**Kick-off: small educational wheeled robot with a camera**

Secondary schools want a desk robot that pupils program themselves, and many now ask for live pictures from it. We will build a small wheeled teaching robot with a camera, 3,000 a year. Some schools buy the camera later, so a teacher must be able to fit and remove it without tools.

**Size and weight**
- With the camera on, it fits a tray space 100 mm long, 85 mm wide and 85 mm high.
- It turns round on the spot in a 150 mm maze lane.
- At most 160 g complete.

**What it does**
- Drives at 0.15 m/s or more on desks and mats, and climbs on a board tilted by 15°.
- Follows a dark line, notices obstacles ahead and to both sides, senses light, and talks to other robots by radio.
- Measures its travel in steps of 2 mm or finer.

**Power**
- 3.7 V, with 0.45 W average draw with the camera off.
- Two hours' use with the camera off, one hour with it on.
- Recharged within three hours from USB.

**What it must fit**
- USB mini-B cables, with plug bodies up to 10.6 × 8.5 mm.
- Our module connector: two rows of four 0.64 mm square pins at 2.54 mm pitch.
- M12 × 0.5 board lenses, which schools exchange and focus by hand.
- The schools' 2.4 GHz four-channel video receivers.

**Handling and surroundings**
- Dry classrooms with dust and fluff on the floor.
- A hand may lean on the body with 20 N.
- A finger may push any exposed part of the camera with 3 N while the robot is held.

**Cost**
Factory cost €60 with the camera, tooling written off over three years. Processes and suppliers are open.

---

**What the desk and the pupil ask for**

At the 160 g limit the robot weighs 1.57 N. On a 15° board gravity pulls it back with 0.41 N. On wheels of 15 mm radius that is 3 mN·m each. A hand leaning over one wheel adds 20 N, so that wheel carries about 21 N. The 3 N finger matters most at the top of the camera and at its rear edge, where the levers are longest.

**Two driven wheels and a skid**

Turning on the spot rules out car steering. Four driven wheels would do it, but the front pair would scrub sideways and spoil the distance count. I use two wheels, 64.6 mm apart between tyre centres, and a smooth dome moulded in the base 48 mm ahead of the axle. The nose reaches about 63 mm from the turning centre, so the robot sweeps 126 mm.

A two-wheeler stays level only while its mass lies ahead of the axle. I put the motors 5.6 mm ahead of it and the cell in the nose. The centre of mass then lies about 12 mm ahead and 25 mm high, and the skid carries 12/48, a quarter of the weight. Climbing, the nose would lift at atan(12/25), about 26°.

**Where the cell goes**

The cell is a 300 mAh lithium pouch, 27 × 20 × 6 mm. It can't lie under the motors: their cradle leaves about 3 mm above the board. It stands on edge in a pocket of the sensor hood, on foam tape, with 0.6 mm to swell. It holds 0.3 Ah × 3.7 V = 1.11 Wh. With nine tenths usable, 0.45 W lasts 2.2 hours, and an estimated 0.85 W with the camera lasts 1.2.

**27:1 beside a small wheel**

Finished gearmotors with encoders would be quick to fit, but two of them weigh heavily on a €60 product. I buy plain 300-series motors, 24.4 mm across, and mould the gears.

Two stages would need wheels of about 52 teeth. At module 0.5 such a wheel on the axle reaches down to less than 2 mm above the ground, through the base's floor. Three stages of 10 to 30 teeth give 27:1 with wheels of 15.7 mm. Laid out in a row, they would put the motor 30 mm ahead, where it runs into the camera's socket. So I fold the train: every pair has 10 mm centres, the first wheel runs free on the output shaft, and the idler turns on a pin beside it. The case is 9.2 mm deep.

The motor gives 0.6 mN·m at best efficiency. Times 27 and 0.9³, that is 11.8 mN·m at the wheel, against the 3 needed. At 3,400 rpm the wheel turns at 126 rpm, which is 0.2 m/s. At stall the wheel sees 47 mN·m, or 6.3 N on the last gear's teeth.

Acetal and PA6 alternate along the moulded train, so no two meshing gears are of one plastic. The closed acetal cases keep most fluff out.

**Shaft, hub and tyre**

The output shaft is stainless steel, 2 mm at its ends and 3 mm in the outer bearing. The tyre's 21 N acts 2.75 mm outside the hub's shoulder, so bending is 58 N·mm / 0.785 mm³ = 74 MPa. The sharp shoulder about doubles that locally, and 303 steel yields at 190 or more. Plain greased bores suffice at 126 rpm: under the hand the outer one sees 31 N / (3 × 4.4 mm²) × 0.02 m/s = 0.05 MPa·m/s, half of what dry acetal bears. The two shoulders set gear and hub, with 0.15 mm of end play each way.

The ABS wheel snaps on an acetal hub and carries a bought O-ring as its tyre.

**Counting millimetres**

A pattern of four sectors on the road wheel would give 8 edges a turn, or 12 mm each. The first gear turns nine times as fast. The same pattern there gives 72 edges on a 94.2 mm circumference, or 1.3 mm. A die-cut film on the gear and a reflex sensor on the main board do this without another cable.

**Eyes behind one window**

Four infrared emitters and four receivers sit behind a dark polycarbonate window: two pairs look straight ahead, two look 55° outward. Light leaking from an emitter to its neighbour would read as an obstacle, so a black hood puts a screen between each emitter and its receiver, which ends 0.25 mm behind the window. Two line sensors look down through the floor. A clear guide carries daylight from the crown down to the board, and a lamp's light up.

**A camera that plugs into the crown**

The camera board stands upright, and its tongue drops into a well in the top cover. A tall socket on the main board takes its eight pins, so no cable links the two. Funnels lead tongue and plug in.

A 3 N push at the board's top, 77 mm up, bends the tongue with 125 N·mm where the guides start, at 35.5 mm. On the transmitter's rear edge, 43.7 mm behind the tongue's middle, it makes 131 N·mm / 8.8 mm³ = 15 MPa. Less the plug's four holes, and tripled at their edges, that is 56 MPa; FR4 breaks at about 340. Channels moulded under the cover take this moment over 6 mm, about 22 N at their lower end, and relieve the socket.

The transmitter, with its module, is 43 mm long. Upright above the crown it would end at 88 mm or more, over the 85 allowed. I lay it level behind the camera board, on a soldered brass bracket held by the lens holder's screws. The holder is a stock M12 × 0.5 part with a side lock. A set screw there would need a hex key, so I lock the lens with a knurled M2 thumbscrew, its head 5 mm across. The head stands 1 mm off the holder, so that the tip clamps first. A 3 N push on its end bends the thread with 3 × 5 = 15 N·mm / 0.34 mm³ = 44 MPa. The thread's notch triples that to about 130, and mild steel yields at about 240.

**Processes for 3,000 sets**

Three years make 9,000 sets, which must pay for the injection moulds of 17 pieces.
- Base, middle shell, cover, hood, cradle and wheels are ABS. Window, rear lens and light guide are polycarbonate. The outer shells are mostly 1.3 to 2.4 mm thick.
- The shells part at axle height, so each half of a wheel arch leaves its mould.
- The cover's screw posts are cored up to the skin against sink marks.
- Shafts are turned from ground bar that stays untouched at the journal.
- The bracket is laser-cut and bent, as one small brass part a robot doesn't pay for a stamping tool.
- The boards are FR4, their surface-mount parts placed by machine.

Motors, pinions, pins, screws, cell, connectors, lens and radio modules are bought.

**Leads and assembly**

Only three pairs of leads run inside: one from each motor and one from the cell. The cell's plug has 2 mm pitch and the motors' 1.25 mm, so the cell can't be plugged into a motor's socket.

The main board goes into the base, then the hood and the light guide. Both motors and gear cases, joined by the cradle, drop in as one block on four screws. Cell, plugs, window and rear lens follow. The shell traps the lenses, and the cover traps the shell with three screws from below. The wheels snap on, and the camera plugs in last. With the camera unplugged, those three screws open the robot for a new cell.

**Check against the brief**

- Tray: met, about 89 × 75 × 77 mm in 100 × 85 × 85.
- Maze lane: met, 126 mm in 150.
- Mass: met on paper. The first estimate was 125 g; the pieces add up to about 142 g, to be weighed.
- Speed: met on a desk by calculation, 0.2 m/s against 0.15; mats to be tested, as the floor clears them by only 2.5 mm.
- 15° board: met for torque (11.8 mN·m against 3) and steady balance (26°) once the robot stands on it; grip to be tested. From the flat: missed as drawn, as the tail grounds on ramps steeper than about 6°. By calculation a curved lead-in mends this; it is to come in each set and fill the corner at the board's foot. At 500 mm radius it reaches 500 × tan 7.5° = 66 mm each way from the corner, and takes 26 × (26 + 48) / (2 × 500) = 1.9 mm of the tail's 2.5 mm clearance.
- Travel steps: met, 1.3 mm against 2. One channel can't tell direction, so the software takes it from the motor command.
- Line, obstacles, robot radio: provided; ranges to be tested. Light: the guide is drawn, its sensor not yet.
- 3.7 V: met, by a single lithium cell. The 0.45 W: not shown, as 0.11 A × 3.7 V = 0.41 W is a close estimate; the currents must be added up and measured. Both running times: met by calculation with a new cell, 2.2 hours against 2 and 1.2 against 1, to be tested.
- Charging: 0.15 A needs two hours plus the tail of the charge; to be tested.
- USB plug: the notch is 10.8 mm at its narrowest, which leaves the largest plug 0.1 mm a side, and 0.4 mm under the rear lens. Socket and mould tolerances can use up the 0.1, so the base's notch must be widened; to be tested on moulded parts with soldered sockets. Module pins: met, 2 × 4 contacts at 2.54 mm for 0.64 mm pins. Lenses: met, as the thread fits and turns by hand once the thumbscrew is loosened, and that needs no tool either.
- Video receivers: four-channel 2.4 GHz module chosen; to be tested together.
- Camera without tools: met, as only the socket's spring contacts hold it.
- 20 N hand: met at the shaft; shells, bearings and the drive's feet to be tested.
- 3 N finger: met at the tongue; bracket, solder joints, channels and socket to be tested, as the tongue has 0.2 mm of play each way.
- Dust: the gear cases are closed but for the sensor notch, and nothing is sealed. To be tested.
- Cost: not costed; pieces, assembly and a 9,000th of the tooling must be added up against the €60. Plain motors, moulded gears, O-ring tyres and the film encoder serve it; the thumbscrew and the board's lead-in add to it.

One weakness I leave to the firmware: a sudden start at rated torque puts 24 mN·m on the body, while its weight holds the nose down with 0.142 × 9.81 × 12 = 17. The nose hops unless software ramps the start. The firmware therefore holds every change of speed to 1 m/s², whatever a pupil programs, and reaches 0.2 m/s in 0.2 s. This lifts the nose with only 0.142 × 1 × 25 = 3.6 mN·m. Even on the 15° board the weight holds it down with 0.142 × 9.81 × (12 × cos 15° − 25 × sin 15°) = 7. Ballast within the 160 g can't replace the ramp, as the motors can give four times their rated torque at standstill.

Three things decided above aren't in the model yet: the board's curved lead-in, which still needs a width, a material and a process, the wider USB notch, and the firmware's ramp. All three must be made and tested before release. Nor are light sensor, guide lamp, image sensor, controller and charger drawn; they must be placed before the boards are ordered.

design.py (build123d, millimetres) builds the pieces and their assembly, and ends with product, the parts list, where each made piece names the folder of its shop programs. Its other words: bodies: what moves as one, the first standing still; joins: how the copies of a body hold; joints: a tree, each at 0 in the pose drawn; holds_by: the pair that keeps a setting, or hand, or load; flexible: thin and springy; couples: gears, screws, belts and cables; rolls: how it runs on the floor; cables: drawn only; order: each copy with the way it comes from, and how far; show: about six seconds of the product at work; comes_out: pulls right out; along: threaded on before the wire is fixed; yearly: how many are made in a year; spec: the ratings, loads, sizes and flows of such a product; drives: what moves each axis; tolerances: datums, sizes and fits that matter, by piece. Part 1 of 2:

FILE: design.py
"""Teaching robot with its camera module. The nose points to -y; the origin lies on the floor under the middle of the axle."""

import math
from functools import cache

from build123d import *


# Skin
AXLE_Z = 15  # also the seam between base and shell
BOTTOM_Z = 2.5
RIM_X, RIM_R, ARCH_R, RIM_BLEND = 36.3, 17.2, 16, 0.6  # flat rim of the wheel arch, its opening, and its blend into the flare
FLARE_POWER = 8.4  # how fast the flare round the arch dies away
SKIN = [  # control rows of the waterlines: z, nose, tail, half width, fullness in front and behind, taper
    (-3, -46.5, 19, 18.5, 2.5, 4, 0.14),
    (2.5, -58.5, 24, 26, 2.6, 4, 0.14),
    (8, -63.5, 25, 29, 2.8, 4, 0.1),
    (15, -63, 26, 29.8, 2.8, 4, 0.06),
    (22, -58.5, 25, 29, 2.9, 4, 0.04),
    (30, -49, 24.5, 27.8, 3, 4, 0.03),
    (37, -39, 22, 25.7, 3, 3.7, 0),
    (42, -26, 18.5, 19.5, 2.7, 3.4, 0),
    (44.5, -13, 8, 10.5, 2.3, 2.4, 0),
    (44.5, -6, -4, 1, 2, 2, 0),
]
WALL, SHOULDER_WALL, COVER_WALL, WINDOW_WALL = 1.4, 2.4, 1.3, 2.6
FLOOR_Z = BOTTOM_Z + WALL
DRAFT = 0.6
GAP, REVEAL, LEDGE = 0.12, 0.45, 1.3  # round cover and windows; shadow line of the seam; seat of the cover

# Top cover
COVER_EDGE = [(0, -54.8), (6.5, -54.4), (11, -53), (16.5, -48), (20.6, -39.5), (23.3, -28.5), (25, -15), (25.5, -2), (24.8, 9), (21.5, 16.8), (13, 19.8), (0, 20.4)]
NIB_X, NIB_W, NIB_Y = 4.7, 1.4, -55.5
SLOT_Y, SLOT_W, SLOT_L, SLOT_Z, SLOT_DRAFT = -19.3, 27, 13.4, 37.2, 7  # the expansion well, at its floor
SCOOP_Y, SCOOP_Z, SCOOP_R, LINTEL_Z = -33.5, 33.6, 10, 36.3  # the crescent: a trough that ends at a window
WELL_BLEND, SCOOP_BLEND = 0.6, 0.8  # round their rims
PAD_Y, PAD_R, PAD_Z = 1.5, 11, 45  # the round pad on the crown
POSTS, POST_D, POST_SKIN = [((-18, -29), 28), ((18, -29), 28), ((0, 16.3), 31)], 4, 1  # place, and height at which each meets its tower; skin left over it
FIN_X, FIN_Y = 3.3, (-52.4, -46)  # fins over the sensor hood
CHANNEL_Z, COLLAR_Z, CHANNEL_PLAY = 29.5, 34.6, 0.2  # guides of the camera board's tongue
PORT_W, PORT_Y, LEAD_IN, LEAD_ANGLE = 11, (-25.6, -17.4), 1, 30  # opening for the camera's plug, and the funnel round plug and tongue

# Front window and rear lens
WINDOW_TOP = [(-66, 18.1), (-56, 17.95), (-49, 17.75), (-45, 17.1), (-43.2, AXLE_Z)]
WINDOW_BOTTOM = [(-66, 8.6), (-57, 8.75), (-50, 9.7), (-45.3, 11.7), (-43.2, AXLE_Z)]
GROOVES, GROOVE_X, GROOVE_DEPTH = [(15.7, 1.55), (11.4, 1.75)], (6.4, 24), 1.3  # z and half height
LAMP_Z, LAMP_Y, FUNNEL_W, FUNNEL_H = 13.7, -59.9, 11, 8
GROOVE_END, FUNNEL_BLEND = 0.9, 0.5  # round the grooves' inner ends and the funnel's mouth
TAB_EDGE, TAB_ROOT, TAB_Z = [(20, -49.6), (22.4, -45.9)], 17.8, 20.5
REAR_X, REAR_Z, REAR_PEG = 23.5, (12.4, 18.5), (20, 20.9)

# Base
WELL_X, WELL_WALL, WELL_Y = 27.8, 1.2, 16.5  # the wall behind each wheel
SKID_Y, SKID_R = -48, 6.25
LINE_SENSORS = [(-4, -39), (4, -39)]
ALIGN_TABS = (-27, -37)
SOUND_SLOTS, SOUND_PORT = [(13.4, -40.5), (20.6, -34.7)], 3  # the first lies under a port in the board
USB_X, SWITCH_X, SWITCH_Y, SWITCH_TRAVEL = -10.3, 10.3, 19.7, 2

# Drive. Its pieces lie about the axle: x to the rear, y up, z outward from the motor's face
MODULE, SMALL, LARGE, BACKLASH = 0.5, 10, 30, 0.08
SHIFT, TIP_D = {SMALL: 0.4, LARGE: -0.3}, {SMALL: 6.3, LARGE: 15.7}  # long teeth: they stay in mesh when the bores' play is taken up
CENTRES = MODULE * (SMALL + LARGE) / 2
RATIO = (LARGE / SMALL) ** 3
MOTOR_X, MOTOR_ANGLE, MOTOR_TURN = 15.8, 124, 29  # the motors lie ahead of the axle, and load the skid
MOTOR_AT = (CENTRES * math.cos(math.radians(MOTOR_ANGLE)), CENTRES * math.sin(math.radians(MOTOR_ANGLE)))
MOTOR_D, MOTOR_L, MOTOR_CAP, MOTOR_TABS, MOTOR_BOSS, MOTOR_HOLES = 24.4, 12.3, 2.5, 2.5, 6, 8.5  # 300-series motor
MOTOR_SCREWS = [(MOTOR_AT[0] + r * math.cos(math.radians(MOTOR_TURN)), MOTOR_AT[1] + r * math.sin(math.radians(MOTOR_TURN))) for r in (MOTOR_HOLES, -MOTOR_HOLES)]
MOTOR_SEAT = 2.2  # an M2 x 4 enters the motor by 1.8
CASE_R, CHAMBER_R, CASE_H, LID_T, SPIGOT = 9.8, 8.25, 9.2, 1.2, 0.55
LID_SCREWS = [(-CENTRES - 7.5, 7.5), (7.5, -7.5)]
FEET, FOOT_W, FOOT_Z, FOOT_T, FOOT_END = (-22.6, 12.6), 4.5, 9, 2, 2.5
LUG_X, LEG_W = (-19, -14), 1.8  # what holds the main board down, ahead and behind
BOSS_D, BOSS_END = 6, 13.6  # outer bearing of the shaft
ENCODER_FACE, IDLER_FACE, OUTPUT_FACE = 1.5, 1.6, 1.9  # width of the large wheels
PINION_W, ENCODER_W, IDLER_W, OUTPUT_W, PIN_W = 1.35, 2, 4.25, 6.4, 1.8  # where each starts
PINION_L, PINION_BORE, PIN_L, PIN_PRESS = 2.5, 1.98, 8, 0.02
GATE_R, GATE_D, DIMPLE = 4.5, 0.9, 0.4  # each gear is gated in a dimple, clear of what runs on it
ENCODER_AT, ENCODER_NOTCH, ENCODER_GAP = (2.6, -4.6), (4.2, 3.6), 0.9
FILM_T, FILM_R, FILM_RING, SECTORS = 0.1, (2, 6.6), 3.4, 4
RUN, PRESS, FLOAT = 0.1, 0.08, 0.15  # play and interference on the diameter; end play of the shaft each way
GEAR_SEAT, HUB_W = CASE_H - FLOAT, BOSS_END + FLOAT  # the shaft's two shoulders
SHAFT_D, JOURNAL_D, SHAFT_W, SHAFT_L, SHAFT_END = 2, 3, 0.4, 18.8, 0.3
HUB_D, HUB_FLATS, HUB_L, NECK_D, FLANGE_D, FLANGE_AT, FLANGE_T = 4.6, 3.8, 5.7, 5.6, 9, 1.2, 1.1
CRADLE_X, CRADLE_WEB, KEEL_R, TONGUE = 13, 1.2, 13.3, (2.4, 1.4)

# Wheel, from its inner face
WHEEL_X, WHEEL_R, WHEEL_W, DOME = 29.6, 14.5, 6.5, 1.4
TYRE_CORD, TYRE_W = 2.45, 2.7  # O-ring 24 x 2.5, stretched
RECESS_R, RECESS_D, RECESS_TURN, RECESS_BLEND = 8.3, 5.4, 80, 0.8
FINGER_W, FINGER_T, BARB, BARB_HOLD, BARB_LEAD = 3.4, 1, 0.3, 55, 30  # two fingers catch behind the hub's flange: on with 10 N, off with 30

# Main board
BOARD_Z, BOARD_T = 4.8, 1
BOARD_TOP = BOARD_Z + BOARD_T
BOARD_EDGE = [(8.5, -55.4), (14.5, -51.8), (19.5, -44.5), (21.5, -39.5), (21.5, -33.2), (14, -33.2), (14, -24.5), (15.4, -23), (15.4, 10.3), (18, 10.3), (18, 20.5), (16.5, 22), (4, 22), (4, 13.8),
              (2.4, 12.2)]
BOARD_PEGS, PEG_D, RAIL_X = [(-11.6, -31.9), (7, 14.5)], 1.8, 8.4
GUIDE_Y, GUIDE_PEG_X, GUIDE_HEAD = -31.5, 5.6, 7.3
GUIDE_TOP, GUIDE_FRONT = LINTEL_Z - BOARD_TOP - 0.35, SCOOP_Y + 0.15 - GUIDE_Y
PITCH, PIN = 2.54, 0.64
LAMP_AT = (0, -53.4, 0)  # x and y of the legs, and heading from straight ahead
EYES = [((10.5, -51.4), (5.2, -52.7), 0), ((13.2, -48), (15.9, -43.4), 55)]  # on the left: emitter, receiver, and the heading that they share
EMITTERS = [(side * x, y, side * heading) for side in (1, -1) for (x, y), _, heading in EYES]
RECEIVERS = [(side * x, y, side * heading) for side in (1, -1) for _, (x, y), heading in EYES]
MOTOR_SOCKETS, CELL_SOCKET = [(10, 9.4), (-12, 9.4)], (18.7, -36.7)
ENCODER_X = 14.2
SPEAKER_AT, MICROPHONE_AT, DATA_RADIO_AT = (-18.2, -36.6), (9, -40.2), (0.4, 3.3)
SOCKET_H = 18.7

# Sensor hood and cell
HOOD_Z, HOOD_T, HOOD_X, HOOD_NOSE, HOOD_GAP, HOOD_SEAT, SCREEN_T = 16, 1, 19.7, -57.5, 0.25, 1.7, 0.9
HOOD_FEET, HOOD_WELL = [(side * RAIL_X, -35.4) for side in (1, -1)], 5.6
CELL_L, CELL_W, CELL_T, CELL_BOARD, TAPE_T, SWELL = 27, 20, 6, 4.5, 0.3, 0.6  # 602030 pouch
POCKET_X, POCKET_Y, POCKET_Z, POCKET_TOP = 13, -34.85, 9.6, 27.5  # y of the taped wall, at the floor
POCKET_FRONT = POCKET_Y - TAPE_T - CELL_T - SWELL
DECK_END, SHUT_OFF = POCKET_FRONT - 1.4, 3  # rear edge of the deck, and the lean of the mould's halves below it

# Camera module. Its board lies about the lens axis: x to the left, y up, z forward from its back.
LENS_Z, CAMERA_Y, CAMERA_T = 54, -18.6, 1.6
CAMERA_W, CAMERA_TOP, CAMERA_BOTTOM, TONGUE_W, TONGUE_END = 36, 23.2, -11.3, 20.6, -25
HOLDER_W, HOLDER_H, HOLDER_CORNER, HOLDER_SCREWS, TUBE_D, TUBE_END = 19.6, 5.6, 3.4, 22, 15, 15.8
LENS_THREAD, LENS_D, LENS_HEAD, LENS_END, GLASS_D = 12, 14, 17.3, 24.4, 9.6  # M12 x 0.5
LOCK_AT, LOCK_L = 12.5, 4
THUMB_D, THUMB_H, THUMB_GAP = 5, 4, 1  # head of the lock screw, and its distance from the holder's boss
SOCKET_Y = CAMERA_Y - CAMERA_T - PITCH
TONGUE_Y = (CAMERA_Y - CAMERA_T - CHANNEL_PLAY, CAMERA_Y + CHANNEL_PLAY)
PLUG_Z = BOARD_TOP + SOCKET_H
PLUG_HOLES = [((k - 1.5) * PITCH, PLUG_Z + 9.2 - row * PITCH - LENS_Z) for k in range(4) for row in range(2)]
EDGE_HOLES, EDGE_HOLE_D = [(-3.8, 21.7), (-2, 20.6), (12.3, 21.7)], 1.2
CRYSTAL_AT, TANTALUM_AT, VIDEO_CAPACITOR_AT, ANTENNA_AT = (-0.4, 17.3), (-6.2, 11.9), (16, 4.5), (-11.8, 16.5)
SENDER_Z, SENDER_T, SENDER_W, SENDER_L = 46.4, 1, 29, 36
LINK_NETS = ["RF", "GND", "VIDEO", "AUX1", "AUX2", "+3V3"]
LINK_PINS, LINK_Y, LINK_FOOT = len(LINK_NETS), PITCH / 2, 4
BRACKET_T, BRACKET_R, BRACKET_X, BRACKET_L, BRACKET_END = 0.5, 0.4, 8.1, 13, 13.3  # sheet, inner radius, middle of a cheek, depth, end of a flange
BRACKET_TABS, BRACKET_TAB, BRACKET_FLANGE, BRACKET_BRIDGE = (4.2, 10.6), 1.2, (-3, 5), (2, 5)  # flange about its screw, bridge over the transmitter board
RADIO_W, RADIO_L, RADIO_T, RADIO_Y, RADIO_PADS, RADIO_PITCH, RADIO_FIRST = 21, 25.5, 1.1, 17.4, 17, 1, 1.4

# Thread-forming screws take pilots of 0.8 d
SMALL_SCREW, LARGE_SCREW, PILOT = 1.7, 2, 0.8

UP = (Align.CENTER, Align.CENTER, Align.MIN)
DOWN = (Align.CENTER, Align.CENTER, Align.MAX)
SIDES = (1, -1)


# ---------------------------------------------------------------- features
def block(x, y, z, mode=Mode.ADD):
    """A box between two values on each axis."""
    with Locations((sum(x) / 2, sum(y) / 2, sum(z) / 2)):
        Box(abs(x[1] - x[0]), abs(y[1] - y[0]), abs(z[1] - z[0]), mode=mode)


def pin(at, d, root, tip, draft=0, mode=Mode.ADD):
    """A round boss or core pin along z, d across at its tip."""
    wide = d + 2 * abs(tip - root) * math.tan(math.radians(draft))
    with Locations(Location((*at, root), (0 if tip > root else 180, 0, 0))):
        if draft:
            Cone(wide / 2, d / 2, abs(tip - root), align=UP, mode=mode)
        else:
            Cylinder(d / 2, abs(tip - root), align=UP, mode=mode)


def rib(x, y, root, tip, mode=Mode.ADD, draft=DRAFT):
    """A drafted rib along z, between x and y at its tip."""
    grow, high = abs(tip - root) * math.tan(math.radians(draft)), abs(tip - root)
    long, wide = abs(x[1] - x[0]), abs(y[1] - y[0])
    with Locations(Location((sum(x) / 2, sum(y) / 2, (root + tip) / 2), (90 if tip > root else -90, 0, 0))):
        Wedge(long + 2 * grow, high, wide + 2 * grow, grow, grow, grow + long, grow + wide, mode=mode)


def axle_bore(r, start, end, mode=Mode.ADD):
    """A cylinder about the axle on each side."""
    with Locations(*[(side * (start + end) / 2, 0, AXLE_Z) for side in SIDES]):
        Cylinder(r, end - start, rotation=(0, 90, 0), mode=mode)


def both_sides(points):
    """A closed outline from its left half."""
    return [*points, *[(-x, y) for x, y in reversed(points) if x]]


# ---------------------------------------------------------------- skin
def skin_point(level, turn):
    """A point of the outside: level counts the control rows, turn runs round from the nose."""
    rows = [[2 * a - b for a, b in zip(*SKIN[:2])], *SKIN, SKIN[-1]]
    k, u = int(level), level % 1
    weights = ((1 - u) ** 3, 3 * u**3 - 6 * u * u + 4, -3 * u**3 + 3 * u * u + 3 * u + 1, u**3)
    z, nose, tail, half, front, rear, taper = (sum(w * row[i] for w, row in zip(weights, rows[k:k + 4])) / 6 for i in range(7))
    c, s = math.cos(turn), math.sin(turn)
    full = front if c > 0 else rear
    reach = (abs(c) ** full + abs(s) ** full) ** (-1 / full)
    y = (nose + tail) / 2 - (tail - nose) / 2 * c * reach
    x = half * abs(s) * reach * (1 + taper * (y + 19) / 44)
    flare = 2.5 / (1 + 1.5 * (math.hypot(y, z - AXLE_Z) / RIM_R) ** FLARE_POWER)
    return Vector(math.copysign(x + (RIM_X - x) * flare * ease(x / 22), s), y, z)


def ease(u):
    u = min(max(u, 0), 1)
    return u * u * (3 - 2 * u)


def solve(rising, value, low, high):
    for _ in range(30):
        middle = (low + high) / 2
        low, high = (middle, high) if rising(middle) < value else (low, middle)
    return low


def level_at(z):
    return solve(lambda level: skin_point(level, 0).Z, z, 0, len(SKIN) - 1)


def on_skin(z, x=None, y=None):
    """The point of the left front at height z that has this x or y."""
    level = level_at(z)
    return skin_point(level, solve(lambda turn: tuple(skin_point(level, turn))[x is None], y if x is None else x, 0, math.pi / 2))


def waterline(level, wall=0, shoulder=0, flat=False, count=88):
    """A closed spline, wall inside the skin; the wall thickens by shoulder above the seam."""
    points = []
    for k in range(count):
        turn = math.pi + 2 * math.pi * k / count
        along = skin_point(level, turn + 0.01) - skin_point(level, turn - 0.01)
        outward = along.cross(skin_point(level + 0.01, turn) - skin_point(level - 0.01, turn)).normalized()
        point = skin_point(level, turn)
        points.append(point - outward * (wall + shoulder * ease((point.Z - AXLE_Z - 2) / 10)))
    if flat:
        points = [Vector(p.X, p.Y, sum(q.Z for q in points) / count) for p in points]
    return Wire([Edge.make_spline(points, periodic=True, parameters=list(range(count + 1)))])


@cache
def skin(wall=0, shoulder=0, steps=28):
    """The body as one loft through its waterlines, or the room that lies a wall inside it."""
    return Solid.make_loft([waterline(0.3 + 8.3 * k / steps, wall, shoulder, flat=k in (0, steps)) for k in range(steps + 1)])


def inner_skin():
    return skin(WALL, SHOULDER_WALL - WALL)


@cache
def hull():
    """The skin with its flat bottom and the flat rims of the arches."""
    lean = math.tan(math.radians(1))
    with BuildPart() as body:
        with BuildSketch(Plane.XZ):
            Polygon(*both_sides([(RIM_X - (AXLE_Z - BOTTOM_Z) * lean, BOTTOM_Z), (RIM_X, AXLE_Z), (RIM_X - 35 * lean, AXLE_Z + 35)]), align=None)
        extrude(amount=70, both=True)
        add(skin(), mode=Mode.INTERSECT)
        fillet([edge for edge in body.edges().filter_by(GeomType.BSPLINE) if edge.bounding_box().size.X < 1], RIM_BLEND)
    return body.part


@cache
def cover_plan(grow, nibs=True):
    """An upright prism on the cover's outline."""
    edge = [Vector(p) for p in both_sides(COVER_EDGE)]
    curve = Edge.make_spline(edge, periodic=True)
    points = [curve @ (k / 48) + (curve % (k / 48)).cross(Vector(0, 0, 1)) * grow for k in range(48)]
    with BuildPart() as prism:
        with BuildSketch(Plane.XY.offset(AXLE_Z + 5)):
            add(Face(Wire([Edge.make_spline(points, periodic=True)])))
            if nibs:
                with Locations((NIB_X, NIB_Y + 1), (-NIB_X, NIB_Y + 1)):
                    Rectangle(NIB_W + 2 * grow, 2 + 2 * grow)
        extrude(amount=30)
    return prism.part


@cache
def window_band(gap):
    """The front window's side view, drawn across the body."""
    with BuildPart() as band:
        with BuildSketch(Plane.YZ):
            with BuildLine():
                top = Spline([(y + gap, z + gap * (z > AXLE_Z)) for y, z in WINDOW_TOP], tangents=[(1, -0.015), (0, -1)])
                bottom = Spline([(y + gap * (z == AXLE_Z), z) for y, z in WINDOW_BOTTOM], tangents=[(1, 0.015), (0, 1)])
                Line(top @ 0, bottom @ 0)
            make_face()
        extrude(amount=32, both=True)
    return band.part


@cache
def rear_band(gap):
    """The rear lens's outline, drawn through the tail."""
    low, high = REAR_Z[0], REAR_Z[1] + gap
    with BuildPart() as band:
        with BuildSketch(Plane.XZ.offset(-REAR_PEG[1] + 1)):
            with BuildLine():
                Line((-16, low), (16, low))
                for side in SIDES:
                    tip = (side * (REAR_X + gap), AXLE_Z)
                    TangentArc((side * 16, low), tip, tangent=(side, 0))
                    TangentArc((0, high), tip, tangent=(side, 0))
            make_face()
        extrude(amount=-10)
    return band.part


# ---------------------------------------------------------------- shells
# Each shell is an outside, which the mould's cavity forms, less an inside, which its core forms.
@cache
def base_outside():
    with BuildPart() as outside:
        add(hull())
        with Locations((0, SKID_Y, SKID_R)):  # skid
            Sphere(SKID_R)
        for at, z in POSTS:  # screw wells
            pin(at, 4.4, BOTTOM_Z - 1, z - WALL, DRAFT, Mode.SUBTRACT)
            pin(at, LARGE_SCREW + 0.3, z - WALL, z + 1, mode=Mode.SUBTRACT)
        with BuildSketch(Plane.XY.offset(BOTTOM_Z - 1)):
            with Locations(*LINE_SENSORS):
                RectangleRounded(4.8, 7, 0.8)
            with Locations((0, SOCKET_Y)):  # clears the socket's tails
                RectangleRounded(11.5, 6, 0.8)
        extrude(amount=WALL + 1.5, mode=Mode.SUBTRACT)
        with BuildSketch(Plane.XY.offset(BOTTOM_Z - 1)):  # sound slots, beside speaker and microphone
            with Locations(*both_sides(SOUND_SLOTS)):
                SlotOverall(6, 2.6)
        extrude(amount=WALL + 2.5, mode=Mode.SUBTRACT)
    return outside.part


def foot_screws():
    return [(side * (MOTOR_X + FOOT_W), y) for side in SIDES for y in FEET]


@cache
def base_inside():
    root = FLOOR_Z - 0.3
    with BuildPart() as inside:
        add(inner_skin())
        block((-60, 60), (-80, 40), (-5, FLOOR_Z), Mode.SUBTRACT)
        with Locations((0, SKID_Y, SKID_R)):
            Sphere(SKID_R - WALL)
        block((-60, 60), (-90, 50), (AXLE_Z, 60))
        with BuildPart(mode=Mode.PRIVATE) as reveal:
            block((-45, 45), (-70, 35), (AXLE_Z - REVEAL, AXLE_Z + 1))
            add(Solid.extrude(Face(waterline(level_at(AXLE_Z), REVEAL, flat=True)).moved(Location((0, 0, -2))), (0, 0, 4)), mode=Mode.SUBTRACT)
        add(reveal.part)
        add(window_band(GAP))
        add(rear_band(GAP))
        for side in SIDES:
            rib((side * WELL_X, side * (WELL_X + WELL_WALL)), (-WELL_Y, WELL_Y), root, AXLE_Z, Mode.SUBTRACT)
            for y in ALIGN_TABS:  # ribs that end in tabs inside the shell
                flank = on_skin(AXLE_Z + 2, y=y - 0.5).X - WALL - 0.2
                rib((side * (flank - 3.2), side * flank), (y - 0.5, y + 0.5), root, AXLE_Z + 2, Mode.SUBTRACT)
                rib((side * (flank - 1), side * (flank + 0.8)), (y - 0.5, y + 0.5), root, AXLE_Z - 1, Mode.SUBTRACT)
            rib((side * (RAIL_X - 0.5), side * (RAIL_X + 0.5)), (-46, 6), root, BOARD_Z, Mode.SUBTRACT)  # rails under the board
            rib((side * 16.2, side * 17.2), (10.8, 20), root, BOARD_Z, Mode.SUBTRACT)
            rib((side * (REAR_PEG[0] - 0.5), side * (REAR_PEG[0] + 0.5)), (FEET[1], 16), root, FOOT_Z - 1, Mode.SUBTRACT)  # ties the rear boss to the next rib
            for y, top in (((15.5, REAR_PEG[1] - 0.8), AXLE_Z + 1.5), ((REAR_PEG[1] + 0.75, 23), REAR_Z[0] - 0.3)):  # ahead of the rear lens's peg, and behind it
                rib((side * (REAR_PEG[0] - 0.5), side * (REAR_PEG[0] + 0.5)), y, root, top, Mode.SUBTRACT)
        for at, z in POSTS:  # towers that rise to the cover's short posts
            pin(at, 6.6, root, z, DRAFT, Mode.SUBTRACT)
        for at in BOARD_PEGS:
            pin(at, 3, root, BOARD_Z, mode=Mode.SUBTRACT)
            pin(at, PEG_D, BOARD_Z, BOARD_TOP + 0.3, mode=Mode.SUBTRACT)
            pin(at, PEG_D - 0.8, BOARD_TOP + 0.3, BOARD_TOP + 1, math.degrees(math.atan(0.4 / 0.7)), Mode.SUBTRACT)
        pin((0, SKID_Y), 3.6, 1, BOARD_Z, 1, Mode.SUBTRACT)
        pin((0, SKID_Y), PILOT * SMALL_SCREW, BOARD_Z + 1, 1)
        for at in foot_screws():
            pin(at, 3.8, root, FOOT_Z, 1, Mode.SUBTRACT)
            pin(at, PILOT * SMALL_SCREW, FOOT_Z + 1, FLOOR_Z)
        axle_bore((BOSS_D + RUN) / 2, WELL_X - 1, WELL_X + 2)
        with BuildPart(mode=Mode.PRIVATE) as arches:
            axle_bore(ARCH_R, WELL_X + WELL_WALL + 0.15, 60)
            block((-61, 61), (-20, 20), (-5, BOTTOM_Z), Mode.SUBTRACT)
            for side in SIDES:  # blunts the floor's edge
                block((side * (WELL_X + WELL_WALL + 0.15), side * 60), (-11, 11), (BOTTOM_Z, AXLE_Z))
        add(arches.part)
        rib((USB_X - 5.4, USB_X + 5.4), (21.4, 28), AXLE_Z, BOTTOM_Z, draft=3.5)  # takes USB 2.0's largest mini-B plug, 10.6 x 8.5, and has no sill
        rib((SWITCH_X - 3, SWITCH_X + 3), (21, 28), AXLE_Z, BOARD_TOP + 0.8, draft=3.5)
    return inside.part


def make_base():
    with BuildPart() as base:
        add(base_outside())
        add(base_inside(), mode=Mode.SUBTRACT)
    return base.part


@cache
def shell_outside():
    with BuildPart() as seat:
        add(cover_plan(GAP))
        rib((-1.8, 1.8), (COVER_EDGE[-1][1] - 1, COVER_EDGE[-1][1] + 0.7), PAD_Z, AXLE_Z + 10)  # notch for lifting the cover
        add(skin(COVER_WALL), mode=Mode.SUBTRACT)
    with BuildPart() as outside:
        add(hull())
        add(seat.part, mode=Mode.SUBTRACT)
        add(cover_plan(-LEDGE, False), mode=Mode.SUBTRACT)
    return outside.part


@cache
def shell_inside():
    with BuildPart() as inside:
        add(inner_skin())
        for side in SIDES:  # the wall behind each wheel
            rib((side * WELL_X, side * (WELL_X + WELL_WALL)), (-WELL_Y, WELL_Y), 36, AXLE_Z, Mode.SUBTRACT)
        block((-60, 60), (-90, 50), (-10, AXLE_Z))
        axle_bore(BOSS_D / 2 + 0.1, WELL_X - 1, WELL_X + 2)
        axle_bore(ARCH_R, WELL_X + WELL_WALL + 0.25, 60)
        add(window_band(GAP))
        add(rear_band(GAP))
    return inside.part


def make_middle_shell():
    with BuildPart() as shell:
        add(shell_outside())
        add(shell_inside(), mode=Mode.SUBTRACT)
    return shell.part


def scoop(wall, end):
    """The trough of the crescent, or its body a wall outside it."""
    sections = []
    for y, wide, rise in ((end, SCOOP_R, 0), (SCOOP_Y - 12, SCOOP_R + 4.5, 0.5)):
        with BuildSketch(Plane.XZ.offset(-y)) as section:
            with Locations((0, SCOOP_Z + SCOOP_R + rise)):
                Ellipse(wide + wall, SCOOP_R + wall)
        sections.append(section.sketch.face().outer_wire())
    return Solid.make_loft(sections, ruled=True)


def well(wall):
    """The expansion well, or its body a wall outside it."""
    sections = []
    for z in (SLOT_Z - wall, 48):
        grow = wall + (z - SLOT_Z) * math.tan(math.radians(SLOT_DRAFT))
        with BuildSketch(Plane.XY.offset(z)) as section:
            with Locations((0, SLOT_Y)):
                RectangleRounded(SLOT_W + 2 * grow, SLOT_L + 2 * grow, 1.2 + grow)
        sections.append(section.sketch.face().outer_wire())
    return Solid.make_loft(sections, ruled=True)


@cache
def cover_outside():
    with BuildPart() as outside:
        add(hull())
        pin((0, PAD_Y), 2 * PAD_R, PAD_Z - 4, PAD_Z, 45)
        for hollow, floor, blend in ((well(0), SLOT_Z + 2, WELL_BLEND), (scoop(0, SCOOP_Y), SCOOP_Z, SCOOP_BLEND)):
            add(hollow, mode=Mode.SUBTRACT)
            fillet([edge for edge in outside.edges(Select.NEW).filter_by(GeomType.BSPLINE) if edge.bounding_box().min.Z > floor], blend)
        for wide, (front, back) in ((TONGUE_W + 2 * CHANNEL_PLAY, TONGUE_Y), (PORT_W, PORT_Y)):  # funnels for the camera's tongue and plug
            for z, grow in ((SLOT_Z, LEAD_IN), (SLOT_Z - LEAD_IN / math.tan(math.radians(LEAD_ANGLE)), 0), (COLLAR_Z - 0.5, 0)):
                ahead = max(front - grow, SLOT_Y - SLOT_L / 2)
                with BuildSketch(Plane.XY.offset(z)):
                    with Locations((0, ahead)):
                        Rectangle(wide + 2 * grow, back + grow - ahead, align=(Align.CENTER, Align.MIN))
            loft(ruled=True, mode=Mode.SUBTRACT)
    return outside.part


@cache
def cover_inside():
    root = PAD_Z - 1
    with BuildPart() as inside:
        add(skin(COVER_WALL))
        pin((0, PAD_Y), 2 * PAD_R - 1.1, PAD_Z - 5.3, PAD_Z - COVER_WALL, 45)
        add(well(COVER_WALL), mode=Mode.SUBTRACT)
        add(scoop(COVER_WALL, SCOOP_Y + COVER_WALL), mode=Mode.SUBTRACT)
        block((-11, 11), (SCOOP_Y, SCOOP_Y + 2), (30, LINTEL_Z))  # opens the crescent's window
        with BuildPart(mode=Mode.PRIVATE) as cores:  # each post is cored up to the skin, and a moat thins the wall round it, so that it leaves no sink mark
            for at, z in POSTS:
                pin(at, POST_D + 2.4, z, root + 2)
                pin(at, POST_D, root + 2, z, 0.55, Mode.SUBTRACT)
                pin(at, PILOT * LARGE_SCREW - 0.25, z - 1, root + 2, 0.55)
            add(skin(POST_SKIN), mode=Mode.INTERSECT)
        for at, z in POSTS:
            pin(at, POST_D, root + 2, z, 0.55, Mode.SUBTRACT)
        add(cores.part)
        fin_z = HOOD_Z + HOOD_T + 0.15
        for side in SIDES:
            rib((side * (FIN_X - 0.45), side * (FIN_X + 0.45)), FIN_Y, 34, fin_z, Mode.SUBTRACT)
        rib((-8.5, 8.5), (FIN_Y[1] - 0.45, FIN_Y[1] + 0.45), 34, fin_z, Mode.SUBTRACT)
        rib((-0.45, 0.45), (GUIDE_Y - GUIDE_FRONT + 0.3, PORT_Y[0] - 0.9), root, LINTEL_Z - 5, Mode.SUBTRACT)  # backs the light guide's head
        edge, (front, back), floor = TONGUE_W / 2 + CHANNEL_PLAY, TONGUE_Y, SLOT_Z - 0.5
        rib((-PORT_W / 2 - 1.6, PORT_W / 2 + 1.6), (PORT_Y[0] - 1.4, PORT_Y[1] + 1.6), floor, COLLAR_Z, Mode.SUBTRACT)  # collar round the funnels
        rib((-edge, edge), (front - 1.6, back + 1.6), floor, COLLAR_Z, Mode.SUBTRACT)
        for side in SIDES:  # channels that take a knock on the camera off its socket
            rib((side * (edge - 2.5), side * (edge + 1.6)), (front - 1.6, back + 1.6), floor, CHANNEL_Z, Mode.SUBTRACT)
        rib((-edge, edge), (front, back), CHANNEL_Z - 1, COLLAR_Z)
    return inside.part


@cache
def cover_room():
    """Within the cover's outline, and below its seat within the shell's opening."""
    with BuildPart() as room:
        add(cover_plan(0))
        add(cover_plan(-LEDGE - 0.1, False).moved(Location((0, 0, -AXLE_Z))))
    return room.part


def make_top_cover():
    with BuildPart() as cover:
        add(cover_outside())
        add(cover_inside(), mode=Mode.SUBTRACT)
        add(cover_room(), mode=Mode.INTERSECT)
    return cover.part


@cache
def window_outside():
    with BuildPart() as outside:
        add(hull())
        for z, half in GROOVES:
            sections = []
            for k, full in enumerate((1, 1, 1, 1, 1, 1, 0.95, 0.72, 0.3)):  # the groove runs out toward the flank
                x = GROOVE_X[0] + (GROOVE_X[1] - GROOVE_X[0]) * math.sin(k * math.radians(7)) / math.sin(8 * math.radians(7))
                here = on_skin(z, x=x)
                slant = math.hypot(1, (on_skin(z, x=x + 0.1).Y - here.Y) / 0.1)
                sections.append(Wire([Edge.make_ellipse((GROOVE_DEPTH * full + 0.6) * slant, half * (0.4 + 0.6 * full), Plane((x, here.Y - 0.6 * slant, z), (0, -1, 0), (1, 0, 0)))]))
            groove = Solid.make_loft(sections)
            groove = groove.fillet(GROOVE_END, groove.faces().sort_by(Axis.X)[0].edges())
            add([groove, groove.mirror(Plane.YZ)], mode=Mode.SUBTRACT)
        mouth = Plane((0, on_skin(LAMP_Z, x=0).Y - 0.3, LAMP_Z), (1, 0, 0), (0, -1, 0.2))
        with BuildSketch(mouth):
            RectangleRounded(FUNNEL_W, FUNNEL_H, 2)
        with BuildSketch(Plane((0, LAMP_Y + 0.3, LAMP_Z), (1, 0, 0), (0, -1, 0))):
            RectangleRounded(3.7, 3.7, 1.6)
        loft(ruled=True, mode=Mode.SUBTRACT)
        fillet(outside.faces().sort_by(SortBy.AREA)[-1].inner_wires().sort_by_distance(mouth.origin)[0].edges(), FUNNEL_BLEND)
        with Locations((0, LAMP_Y + 1, LAMP_Z)):
            Cylinder(1.6, 4, rotation=(90, 0, 0), mode=Mode.SUBTRACT)
    return outside.part


def window_tabs():
    """The upright tabs that lie behind the shell's wall."""
    (x0, y0), (x1, y1) = TAB_EDGE
    with BuildPart() as tabs:
        for shift, low, high in ((0, TAB_ROOT, TAB_Z), (2.1, HOOD_Z, TAB_ROOT)):  # they stay above the outer receivers
            with BuildSketch(Plane.XY.offset(low)):
                Polygon((x0, y0 - shift), (x1, y1 - shift), (x1, y1 + 1.2), (x0, y1 + 1.2), align=None)
                mirror(about=Plane.YZ)
            extrude(amount=high - low)
    return tabs.part


@cache
def window_inside():
    with BuildPart() as inside:
        add(skin(WINDOW_WALL))
        with Locations((0, LAMP_Y, LAMP_Z)):  # collar round the lamp
            Cone(4, 2.7, 3.6, rotation=(-90, 0, 0), mode=Mode.SUBTRACT)
    return inside.part


def make_front_window():
    with BuildPart() as window:
        add(window_outside())
        add(window_band(0), mode=Mode.INTERSECT)
        add(window_inside(), mode=Mode.SUBTRACT)
        add(window_tabs())
    return window.part


def rear_pegs():
    """The upright pegs that lie inside base and shell."""
    x, y = REAR_PEG
    with BuildPart() as pegs:
        for side in SIDES:
            block((side * (x - 0.7), side * (x + 0.7)), (y - 0.6, y + 0.6), (REAR_Z[0] - 2, REAR_Z[1] + 2))
        with BuildPart(mode=Mode.PRIVATE) as webs:
            for side in SIDES:
                block((side * (x - 0.7), side * (x + 0.7)), (y, y + 2.5), REAR_Z)
            add(rear_band(0), mode=Mode.INTERSECT)
        add(webs.part)
    return pegs.part


def make_rear_lens():
    with BuildPart() as lens:
        add(hull())
        add(rear_band(0), mode=Mode.INTERSECT)
        add(inner_skin(), mode=Mode.SUBTRACT)
        add(rear_pegs())
    return lens.part


def make_light_guide():
    """Carries the RGB lamp up to the crescent and daylight down to the light sensor. It stands on the board."""
    top, front = GUIDE_TOP, GUIDE_FRONT
    with BuildPart() as guide:
        for z, wide, deep in ((2.2, 14, 3.6), (9, 8.4, 3.4), (17, 6, 3.2), (23, 8.4, 3.2), (top - 4, 13.4, 3.2)):
            with BuildSketch(Plane.XY.offset(z)):
                Ellipse(wide / 2, deep / 2, rotation=180)
        loft()
        with BuildSketch(Plane.YZ):  # head, with a mirror face at 45 degrees
            Polygon((front, top - 4.2), (-front, top - 4.2), (-front, top + 2 * front + 1), (front + 1, top), (front, top), align=None)
        extrude(amount=GUIDE_HEAD, both=True)
        for side in SIDES:
            block((side * (GUIDE_PEG_X - 1.1), side * (GUIDE_PEG_X + 1.1)), (-1.1, 1.1), (0, 2.6))
            pin((side * GUIDE_PEG_X, 0), 1.4, 0, -BOARD_T)
            pin((side * GUIDE_PEG_X, 0), 1, -BOARD_T, -BOARD_T - 0.35, math.degrees(math.atan(0.2 / 0.35)))
    return guide.part


def screens():
    """Midway between each emitter and its receiver: place and heading."""
    return [((ex + rx) / 2, (ey + ry) / 2, heading) for (ex, ey, heading), (rx, ry, _) in zip(EMITTERS, RECEIVERS)]


def under_hood():
    """The room below the deck, ahead of the cell's pocket."""
    with BuildPart() as room:
        rib((-25, 25), (-64, DECK_END), 0, HOOD_Z, draft=SHUT_OFF)
    return room.part


@cache
def behind_window():
    """What the window and its tabs leave free."""
    with BuildPart() as room:
        add(skin(WINDOW_WALL + HOOD_GAP))
        for side in SIDES:
            block((side * HOOD_X, side * 45), (-70, -20), (HOOD_Z - 0.3, 50), Mode.SUBTRACT)
    return room.part


def make_sensor_hood():
    """Shuts the infrared emitters off from the receivers, right up to the window, and carries the cell in the nose."""
    top, floor, lean = HOOD_Z + HOOD_T, POCKET_Z - HOOD_T, math.tan(math.radians(DRAFT))
    back, end = POCKET_Y + (POCKET_TOP - POCKET_Z) * lean, (CELL_L + CELL_BOARD) / 2 + 0.15
    with BuildPart() as hood:
        rib((-POCKET_X, POCKET_X), (DECK_END - 0.2, POCKET_FRONT - 0.1), floor, top)
        add(under_hood(), mode=Mode.SUBTRACT)
        with BuildPart() as deck:
            block((-HOOD_X, HOOD_X), (HOOD_NOSE, DECK_END), (HOOD_Z, top))
            for x, y, heading in screens():
                with Locations(Location((x, y, 0), (0, 0, heading))):
                    rib((-SCREEN_T / 2, SCREEN_T / 2), (-10, 10), HOOD_Z, BOARD_TOP + 0.2)
            block((-30, 30), (POCKET_FRONT - 0.8, 0), (0, top), Mode.SUBTRACT)
            add(behind_window(), mode=Mode.INTERSECT)
        pin((0, SKID_Y), HOOD_WELL, HOOD_Z, BOARD_TOP, DRAFT)  # screw well
        pin((0, SKID_Y), HOOD_WELL - 1.9, top, BOARD_TOP + HOOD_SEAT, DRAFT, Mode.SUBTRACT)
        pin((0, SKID_Y), SMALL_SCREW + 0.2, BOARD_TOP, top, mode=Mode.SUBTRACT)
        block((-POCKET_X, POCKET_X), (POCKET_FRONT - 0.8, back + 0.5), (floor, POCKET_Z))  # the cell's floor, taped wall and end stops
        rib((-POCKET_X, POCKET_X), (back, back + 0.9), floor, POCKET_TOP)
        block((-end, end), (POCKET_FRONT + 1.6, POCKET_Y), (floor, POCKET_Z))
        for side in SIDES:
            rib((side * end, side * (end + 0.9)), (POCKET_FRONT + 1.6, POCKET_Y), floor, POCKET_Z + 4.5)
        for at in HOOD_FEET:  # pegged in the board, over its rails
            pin(at, 2.4, floor, BOARD_TOP, 1)
            pin(at, 1.1, BOARD_TOP, BOARD_Z + 0.15, 12)
    return hood.part


# ---------------------------------------------------------------- drive
@cache
def teeth(count, tip):
    """Involute teeth of 20 degrees out to the radius tip, one on +x. Pinions are shifted out, wheels in."""
    shift, pitch, angle = SHIFT[count], MODULE * count / 2, math.radians(20)
    base, root = pitch * math.cos(angle), pitch + MODULE * (shift - 1.25)
    half = (MODULE * (math.pi / 2 + 2 * shift * math.tan(angle)) - BACKLASH) / (2 * pitch) + math.tan(angle) - angle
    start = max(base, root)
    radii = [start + (tip - start) * u for u in (0, 0.1, 0.35, 0.65, 1)]
    flank = [(r, half - math.tan(math.acos(base / r)) + math.acos(base / r)) for r in radii]
    edges = []
    for k in range(count):
        def at(r, turn, tooth=k):
            return Vector(r, 0).rotate(Axis.Z, 360 * tooth / count + math.degrees(turn))
        foot = flank[0][1]
        for way in (-1, 1):
            edges.append(Edge.make_spline([at(r, way * turn) for r, turn in flank]))
            edges.append(Edge.make_line(at(root, way * foot), at(start, way * foot)))
        edges.append(Edge.make_three_point_arc(at(tip, -flank[-1][1]), at(tip, 0), at(tip, flank[-1][1])))
        edges.append(Edge.make_three_point_arc(at(root, foot), at(root, math.pi / count), at(root, -foot, k + 1)))
    return Face(Wire(edges))


def toothed(count, start, end):
    add(Solid.extrude(teeth(count, TIP_D[count] / 2), (0, 0, end - start)).moved(Location((0, 0, start))))


def bore(d, start, end):
    """A bore along z with a lead-in at its start."""
    pin((0, 0), d, start, end, mode=Mode.SUBTRACT)
    pin((0, 0), d, start, start + math.copysign(0.3, end - start), 35, Mode.SUBTRACT)


def make_pinion():
    """Its bore is 0.02 tight on the motor's 2 mm shaft."""
    with BuildPart() as pinion:
        toothed(SMALL, 0, PINION_L)
        pin((0, 0), PINION_BORE, 0, PINION_L, mode=Mode.SUBTRACT)
        pin((0, 0), PINION_BORE, 0, 0.3, 45, Mode.SUBTRACT)
    return pinion.part


def large_wheel(face):
    """What is left of its gate stays below the back face."""
    toothed(LARGE, 0, face)
    pin((GATE_R, 0), 2, 0, DIMPLE, 30, Mode.SUBTRACT)
    pin((GATE_R, 0), GATE_D, DIMPLE, 0.1)


def make_encoder_gear():
    end = IDLER_W + IDLER_FACE - ENCODER_W
    with BuildPart() as gear:
        large_wheel(ENCODER_FACE)
        toothed(SMALL, ENCODER_FACE, end)
        pin((0, 0), 3.8, end, end + 0.2)  # only this collar can touch the output gear
        bore(SHAFT_D + RUN, end + 0.2, 0)
    return gear.part


def make_idler_gear():
    end = OUTPUT_W + OUTPUT_FACE + 0.2 - IDLER_W
    with BuildPart() as gear:
        large_wheel(IDLER_FACE)
        toothed(SMALL, IDLER_FACE, end)
        bore(SHAFT_D + RUN, end, 0)
    return gear.part


def make_output_gear():
    with BuildPart() as gear:
        large_wheel(OUTPUT_FACE)
        pin((0, 0), 5, 0, GEAR_SEAT - OUTPUT_W)
        bore(SHAFT_D - PRESS, GEAR_SEAT - OUTPUT_W, 0)
    return gear.part


def make_encoder_pattern():
    """Bright sectors of adhesive film on the black gear."""
    with BuildPart() as film:
        with BuildSketch():
            with PolarLocations(0, SECTORS):
                Polygon((0, 0), (9, -9 * math.tan(math.pi / SECTORS / 2)), (9, 9 * math.tan(math.pi / SECTORS / 2)), align=None)
            Circle(FILM_R[1], mode=Mode.INTERSECT)
            Circle(FILM_RING)
            Circle(FILM_R[0], mode=Mode.SUBTRACT)
        extrude(amount=FILM_T)
    return film.part


def make_output_shaft():
    """Gear and hub stop on the journal's shoulders, and the lid's bore passes the hub's knurl freely. Both knurls are drawn plain"""
    with BuildPart() as shaft:
        Cylinder(SHAFT_D / 2, SHAFT_L, align=UP)
        chamfer(shaft.edges().filter_by(GeomType.CIRCLE), SHAFT_END)
        pin((0, 0), JOURNAL_D, GEAR_SEAT - SHAFT_W, HUB_W - SHAFT_W)
        chamfer(shaft.edges().filter_by(GeomType.CIRCLE).group_by(SortBy.RADIUS)[-1], 0.1)
    return shaft.part


def case_outline(side):
    with BuildSketch() as outline:
        with Locations((-CENTRES / 2, 0)):
            RectangleRounded(CENTRES + 2 * CASE_R, 2 * CASE_R, 2.2)
        with Locations((MOTOR_AT[0], side * MOTOR_AT[1])):
            Circle(5.2)
    return outline.sketch


def chamber_outline(side, grow=0):
    with BuildSketch() as outline:
        with Locations((-CENTRES / 2, 0)):
            SlotCenterToCenter(CENTRES, 2 * (CHAMBER_R + grow))
        with Locations((MOTOR_AT[0], side * MOTOR_AT[1])):
            Circle(3.65 + grow)
    return outline.sketch


def encoder_notch():
    """The sensor's head stands in it. It is open below, so that the drive can be lowered over the sensor."""
    (x, y), (wide, high) = ENCODER_AT, ENCODER_NOTCH
    with BuildPart() as notch:
        block((x - wide / 2, x + wide / 2), (-CASE_R - 1, y + high / 2), (0, WALL))
        fillet(notch.edges().filter_by(Axis.Z).group_by(Axis.Y)[-1], 0.5)
    return notch.part


def gear_case():
    deep, seat, board = CASE_H - WALL, FOOT_Z - AXLE_Z, BOARD_TOP - AXLE_Z
    with BuildPart() as case:
        with BuildSketch():  # plate, with ears for the motor's screws
            add(case_outline(1))
            with Locations(MOTOR_AT):
                SlotCenterToCenter(2 * MOTOR_HOLES, 5.6, rotation=MOTOR_TURN)
        extrude(amount=WALL)
        extrude(case_outline(1).moved(Location((0, 0, WALL))), deep, taper=DRAFT)
        extrude(chamber_outline(1, deep * math.tan(math.radians(DRAFT))).moved(Location((0, 0, CASE_H))), -deep, taper=DRAFT, mode=Mode.SUBTRACT)
        for x, root in zip(FEET, (-CENTRES - CASE_R + 0.5, CASE_R - 0.5)):  # a foot at each end; their holes set the drive along the axle
            rib((x + math.copysign(FOOT_END, x), root), (seat + 0.05, seat + FOOT_T - 0.05), 0, FOOT_W + FOOT_END)
            with Locations((x, seat + FOOT_T / 2, FOOT_W)):
                Cylinder(SMALL_SCREW / 2 + 0.1, FOOT_T + 1, rotation=(90, 0, 0), mode=Mode.SUBTRACT)
        block((CASE_R - 2, FEET[1] + FOOT_END), (board, seat + 0.5), (0, LEG_W))  # clamps the board on its rail, beside the USB socket and the switch
        block(LUG_X, (board + 0.25, board + 1.6), (-1.4, 0))  # keeps the board down when the camera is pulled out
        pin((0, 0), 3.7, WALL, ENCODER_W - 0.1)  # thrust face, within the encoder's film
        pin((-CENTRES, 0), 3.9, WALL, IDLER_W - 0.1)
        bore(SHAFT_D + RUN, ENCODER_W - 0.1, 0)
        with Locations((-CENTRES, 0)):
            bore(SHAFT_D - PIN_PRESS, IDLER_W - 0.1, PIN_W)
        pin(MOTOR_AT, MOTOR_BOSS + 0.05, 0, WALL, mode=Mode.SUBTRACT)
        pin(MOTOR_AT, TIP_D[SMALL] + 0.7, WALL, PINION_W - 0.35, mode=Mode.SUBTRACT)
        for at in MOTOR_SCREWS:
            pin(at, 4.2, WALL, MOTOR_SEAT)
            pin(at, 2.3, 0, MOTOR_SEAT, mode=Mode.SUBTRACT)
        for x, y in LID_SCREWS:
            pin((x, y), PILOT * SMALL_SCREW, CASE_H, LEG_W, mode=Mode.SUBTRACT)
            pin((x, -y), 1.9, CASE_H, WALL, DRAFT, Mode.SUBTRACT)  # cores out the free corner
        with Locations((MOTOR_AT[0], MOTOR_AT[1] - KEEL_R)):  # takes the cradle's tongue
            Box(TONGUE[0] + RUN, TONGUE[1] + RUN, WALL, align=UP, mode=Mode.SUBTRACT)
        add(encoder_notch(), mode=Mode.SUBTRACT)
    return case.part


def gear_lid():
    """z = 0 lies on the case."""
    with BuildPart() as lid:
        extrude(case_outline(1), LID_T)
        extrude(chamber_outline(1, 0.02), -SPIGOT / 2)
        extrude(chamber_outline(1, 0.02).moved(Location((0, 0, -SPIGOT / 2))), -SPIGOT / 2, taper=30)
        extrude(chamber_outline(1, -1), -SPIGOT, mode=Mode.SUBTRACT)
        pin((0, 0), BOSS_D, LID_T, BOSS_END - CASE_H)
        pin((0, 0), BOSS_D, LID_T, LID_T + 0.6, 45)
        bore(JOURNAL_D + RUN, 0, BOSS_END - CASE_H)
        with Locations((-CENTRES, 0)):  # steadies the idler's pin
            pin((0, 0), 3.8, 0, -0.5)
            pin((0, 0), 3.8, LID_T, LID_T + 0.5, 30)
            bore(SHAFT_D + RUN / 2, -0.5, PIN_W + PIN_L + 0.2 - CASE_H)
        for at in LID_SCREWS:
            pin(at, SMALL_SCREW + 0.3, 0, LID_T, mode=Mode.SUBTRACT)
    return lid.part


def other_hand(shape):
    with BuildPart() as piece:
        add(shape)
        mirror(about=Plane.XZ, mode=Mode.REPLACE)
    return piece.part


def make_left_gear_case():
    return gear_case()


def make_right_gear_case():
    return other_hand(gear_case())


def make_left_gear_lid():
    return gear_lid()


def make_right_gear_lid():
    return other_hand(gear_lid())


def make_motor_cradle():
    """A sleeve that ties both motors into one beam and parts their terminals. Its keel spaces the gear cases, and its tongues clock them. z is the motors' axis."""
    web, (wide, high), seat, land = CRADLE_WEB / 2, TONGUE, (MOTOR_D - PRESS) / 2, MOTOR_X - MOTOR_L + MOTOR_CAP
    with BuildPart() as cradle:
        pin((0, 0), MOTOR_D + 2.2, 0, CRADLE_X, 0.7)
        rib((-wide / 2 - 0.7, wide / 2 + 0.7), (-KEEL_R - high / 2, -KEEL_R + high / 2), 0, MOTOR_X)
        rib((-wide / 2 + 0.1, wide / 2 - 0.1), (-KEEL_R - high / 2 + 0.1, -KEEL_R + high / 2 - 0.1), MOTOR_X, MOTOR_X + WALL - 0.2, draft=4)
        with BuildSketch(Plane.XZ):  # a straight land grips the end of the can
            Polygon((0, web), (seat - 0.08, web), (seat, land), (seat, land + 3), (seat + 0.1, land + 3.3), (seat + 0.16, CRADLE_X - 0.4), (seat + 0.35, CRADLE_X), (0, CRADLE_X), align=None)
        revolve(axis=Axis.Z, mode=Mode.SUBTRACT)
        pin((0, 0), 11, 0, web, mode=Mode.SUBTRACT)
        for turn, gap, root in ((0, 4, web), (148, 4.5, 7.3)):  # way for the leads; room for the cover's channels
            with Locations(Rotation(0, 0, turn)):
                rib((11, 15), (-gap / 2, gap / 2), CRADLE_X + 1, root, Mode.SUBTRACT)
        mirror(about=Plane.XY)
    return cradle.part


def make_motor():
    with BuildPart() as motor:
        Cylinder(MOTOR_D / 2, MOTOR_L - MOTOR_CAP, align=DOWN)
        fillet(motor.faces().sort_by(Axis.Z)[-1].edges(), 0.9)
        pin((0, 0), MOTOR_D - 1, MOTOR_CAP - MOTOR_L, -MOTOR_L)  # end cap
        pin((0, 0), MOTOR_BOSS, 0, 1.2)
        pin((0, 0), MOTOR_BOSS, -MOTOR_L, -MOTOR_L - MOTOR_TABS / 2)
        pin((0, 0), SHAFT_D + 0.04, 1.2, -2.2, mode=Mode.SUBTRACT)
        for side in SIDES:
            block((side * 7.85, side * 8.25), (-1.2, 1.2), (-MOTOR_L, -MOTOR_L - MOTOR_TABS))  # terminals
            pin((side * MOTOR_HOLES, 0), 2, 0, -3, mode=Mode.SUBTRACT)
    return motor.part


def make_motor_shaft():
    with BuildPart() as shaft:
        pin((0, 0), SHAFT_D, -2.1, 8)
        chamfer(shaft.edges().group_by(Axis.Z)[-1], 0.2)
    return shaft.part


# ---------------------------------------------------------------- wheel
def flatted_peg(play, start, end):
    """The hub's peg, or with play the wheel's socket: round between two flats."""
    with BuildPart(mode=Mode.PRIVATE) as peg:
        pin((0, 0), HUB_D + play, start, end)
        block((-(HUB_FLATS + play) / 2, (HUB_FLATS + play) / 2), (-HUB_D, HUB_D), (start, end), Mode.INTERSECT)
    return peg.part

def make_hub():
    with BuildPart() as hub:
        pin((0, 0), FLANGE_D, FLANGE_AT, FLANGE_AT + FLANGE_T)
        chamfer(hub.edges().group_by(Axis.Z)[-1], 0.3)
        pin((0, 0), NECK_D, FLANGE_AT, 0)
        add(flatted_peg(0, FLANGE_AT, HUB_L))
        chamfer(hub.edges().group_by(Axis.Z)[-1], 0.3)
        bore(SHAFT_D - PRESS, 0, HUB_L)
    return hub.part


def wheel_hollow():
    """The room inside the rim, round the boss and the two fingers, and the socket for the hub."""
    hook = MOTOR_X + HUB_W + FLANGE_AT - WHEEL_X
    boss, rim, r, root = hook + FLANGE_T, AXLE_Z - TYRE_CORD - 1.2, FLANGE_D / 2, WHEEL_W + DOME - 1
    crest = hook - BARB / math.tan(math.radians(BARB_HOLD))
    tip = crest - 0.15 - BARB / math.tan(math.radians(BARB_LEAD))
    with BuildPart() as hollow:
        with BuildSketch(Plane.XZ):
            with BuildLine():
                Polyline((3.4, WHEEL_W + DOME - 1.65), (3.35, boss), (0, boss), (0, 0), (rim + 0.1, 0), (rim, WHEEL_W - 0.85))
                ThreePointArc((rim, WHEEL_W - 0.85), (7.5, WHEEL_W + DOME - 2.05), (3.4, WHEEL_W + DOME - 1.65))
            make_face()
        revolve(axis=Axis.Z)
        with BuildPart(mode=Mode.SUBTRACT):  # fingers
            with BuildSketch(Plane.XZ):
                Polygon((r - 0.06, root), (r, hook), (r - BARB, crest), (r - BARB, crest - 0.15), (r, tip), (r + FINGER_T - 0.07, tip), (r + FINGER_T, root), align=None)
            revolve(axis=Axis.Z)
            rib((-FINGER_W / 2, FINGER_W / 2), (-2 * r, 2 * r), root, 0, Mode.INTERSECT)
        add(flatted_peg(RUN / 2, boss, WHEEL_W + DOME - WALL))
    return hollow.part


def make_wheel():
    with BuildPart() as wheel:
        with BuildSketch(Plane.XZ):
            with BuildLine():
                Polyline((0, WHEEL_W + DOME), (0, 0), (WHEEL_R, 0), (WHEEL_R, WHEEL_W - 0.7))
                dome = TangentArc((0, WHEEL_W + DOME), (WHEEL_R - 0.7, WHEEL_W), tangent=(1, 0))
                TangentArc(dome @ 1, (WHEEL_R, WHEEL_W - 0.7), tangent=dome % 1)
            make_face()
            with Locations((AXLE_Z - TYRE_CORD / 2 + 1, TYRE_W)):  # groove for the tyre
                SlotCenterToCenter(2, TYRE_CORD, mode=Mode.SUBTRACT)
        revolve(axis=Axis.Z)
        add(wheel_hollow(), mode=Mode.SUBTRACT)
        pin((RECESS_R, 0), RECESS_D, WHEEL_W + DOME, WHEEL_W - 2, mode=Mode.SUBTRACT)
        fillet([edge for edge in wheel.edges(Select.NEW).filter_by(GeomType.BSPLINE) if edge.bounding_box().min.Z > WHEEL_W], RECESS_BLEND)
    return wheel.part


def make_tyre():
    with BuildPart() as tyre:
        Torus(AXLE_Z - TYRE_CORD / 2, TYRE_CORD / 2)
    return tyre.part


# ---------------------------------------------------------------- main board and what stands on it
def legs(x, y, heading):
    """The two holes of a lamp or receiver."""
    return [(x + way * PITCH / 2 * math.cos(math.radians(heading)), y + way * PITCH / 2 * math.sin(math.radians(heading))) for way in (-1, 1)]


SOCKET_PINS = [((k - 1.5) * PITCH, (row - 0.5) * PITCH) for k in range(4) for row in range(2)]
SOCKET_NETS = ["VSW", "GND", "SCK", "MOSI", "MISO", "EXP_CS", "AUX1", "AUX2"]
LEAD_PINS = [(-0.625, 0), (0.625, 0)]  # PicoBlade, 1.25 mm: the motors
CELL_PINS = [(0, -1), (0, 1)]  # JST PH, 2 mm: the cell, whose plug fits no other socket
ENCODER_PINS = [(0, (k - 1.5) * 1.5) for k in range(4)]
SWITCH_PINS, SWITCH_LEGS = [(-2, 0), (0, 0), (2, 0)], [(-4.1, 0), (4.1, 0)]
USB_Y, USB_PEGS = 17.4, [(-2.2, 0), (2.2, 0)]


def shifted(at, points):
    return [(at[0] + x, at[1] + y) for x, y in points]


def main_board_outline():
    with BuildSketch() as outline:
        Polygon(*both_sides(BOARD_EDGE), align=None)
        fillet(outline.vertices(), 1)
    return outline.sketch


def main_board_holes():
    """Unplated holes: diameter and places."""
    return [(PEG_D + 0.2, BOARD_PEGS), (SMALL_SCREW + 0.3, [(0, SKID_Y)]), (SOUND_PORT, both_sides(SOUND_SLOTS[:1])),
            (1.6, [*HOOD_FEET, *[(side * GUIDE_PEG_X, GUIDE_Y) for side in SIDES]])]


def make_main_board():
    plated = [(0.9, [hole for part in (LAMP_AT, *RECEIVERS, *EMITTERS) for hole in legs(*part)]),
              (1, shifted((0, SOCKET_Y), SOCKET_PINS)),
              (0.5, [hole for at in MOTOR_SOCKETS for hole in shifted(at, LEAD_PINS)]),
              (0.75, shifted(CELL_SOCKET, CELL_PINS)),
              (0.7, [hole for side in SIDES for hole in shifted((side * ENCODER_X, ENCODER_AT[0]), ENCODER_PINS)]),
              (0.9, shifted((SWITCH_X, SWITCH_Y), SWITCH_PINS) + shifted((USB_X, USB_Y), USB_PEGS)),
              (1.5, shifted((SWITCH_X, SWITCH_Y), SWITCH_LEGS))]
    with BuildPart() as board:
        with BuildSketch():
            add(main_board_outline())
            for d, places in main_board_holes() + plated:
                with Locations(*places):
                    Circle(d / 2, mode=Mode.SUBTRACT)
        extrude(amount=BOARD_T)
    return board.part


def leaded_lamp(domed):
    """A 3 mm lamp or phototransistor on bent legs; it looks along -y."""
    high, tip = LAMP_Z - BOARD_TOP, LAMP_Y - LAMP_AT[1]
    with BuildPart() as lamp:
        with Locations(Location((0, -1.3, high), (90, 0, 0))):
            Cylinder(1.5, -tip - 1.3, align=UP)
            Cylinder(1.9, 1, align=UP)
        fillet(lamp.edges().sort_by(Axis.Y)[0], 1.45 if domed else 0.4)
        for side in SIDES:
            x = (side * PITCH / 2 - 0.25, side * PITCH / 2 + 0.25)
            block(x, (-0.25, 0.25), (-BOARD_T - 0.5, high + 0.25))
            block(x, (-1.5, 0), (high - 0.25, high + 0.25))
    return lamp.part


def make_front_lamp():
    return leaded_lamp(False)


def make_infrared_eye():
    return leaded_lamp(True)
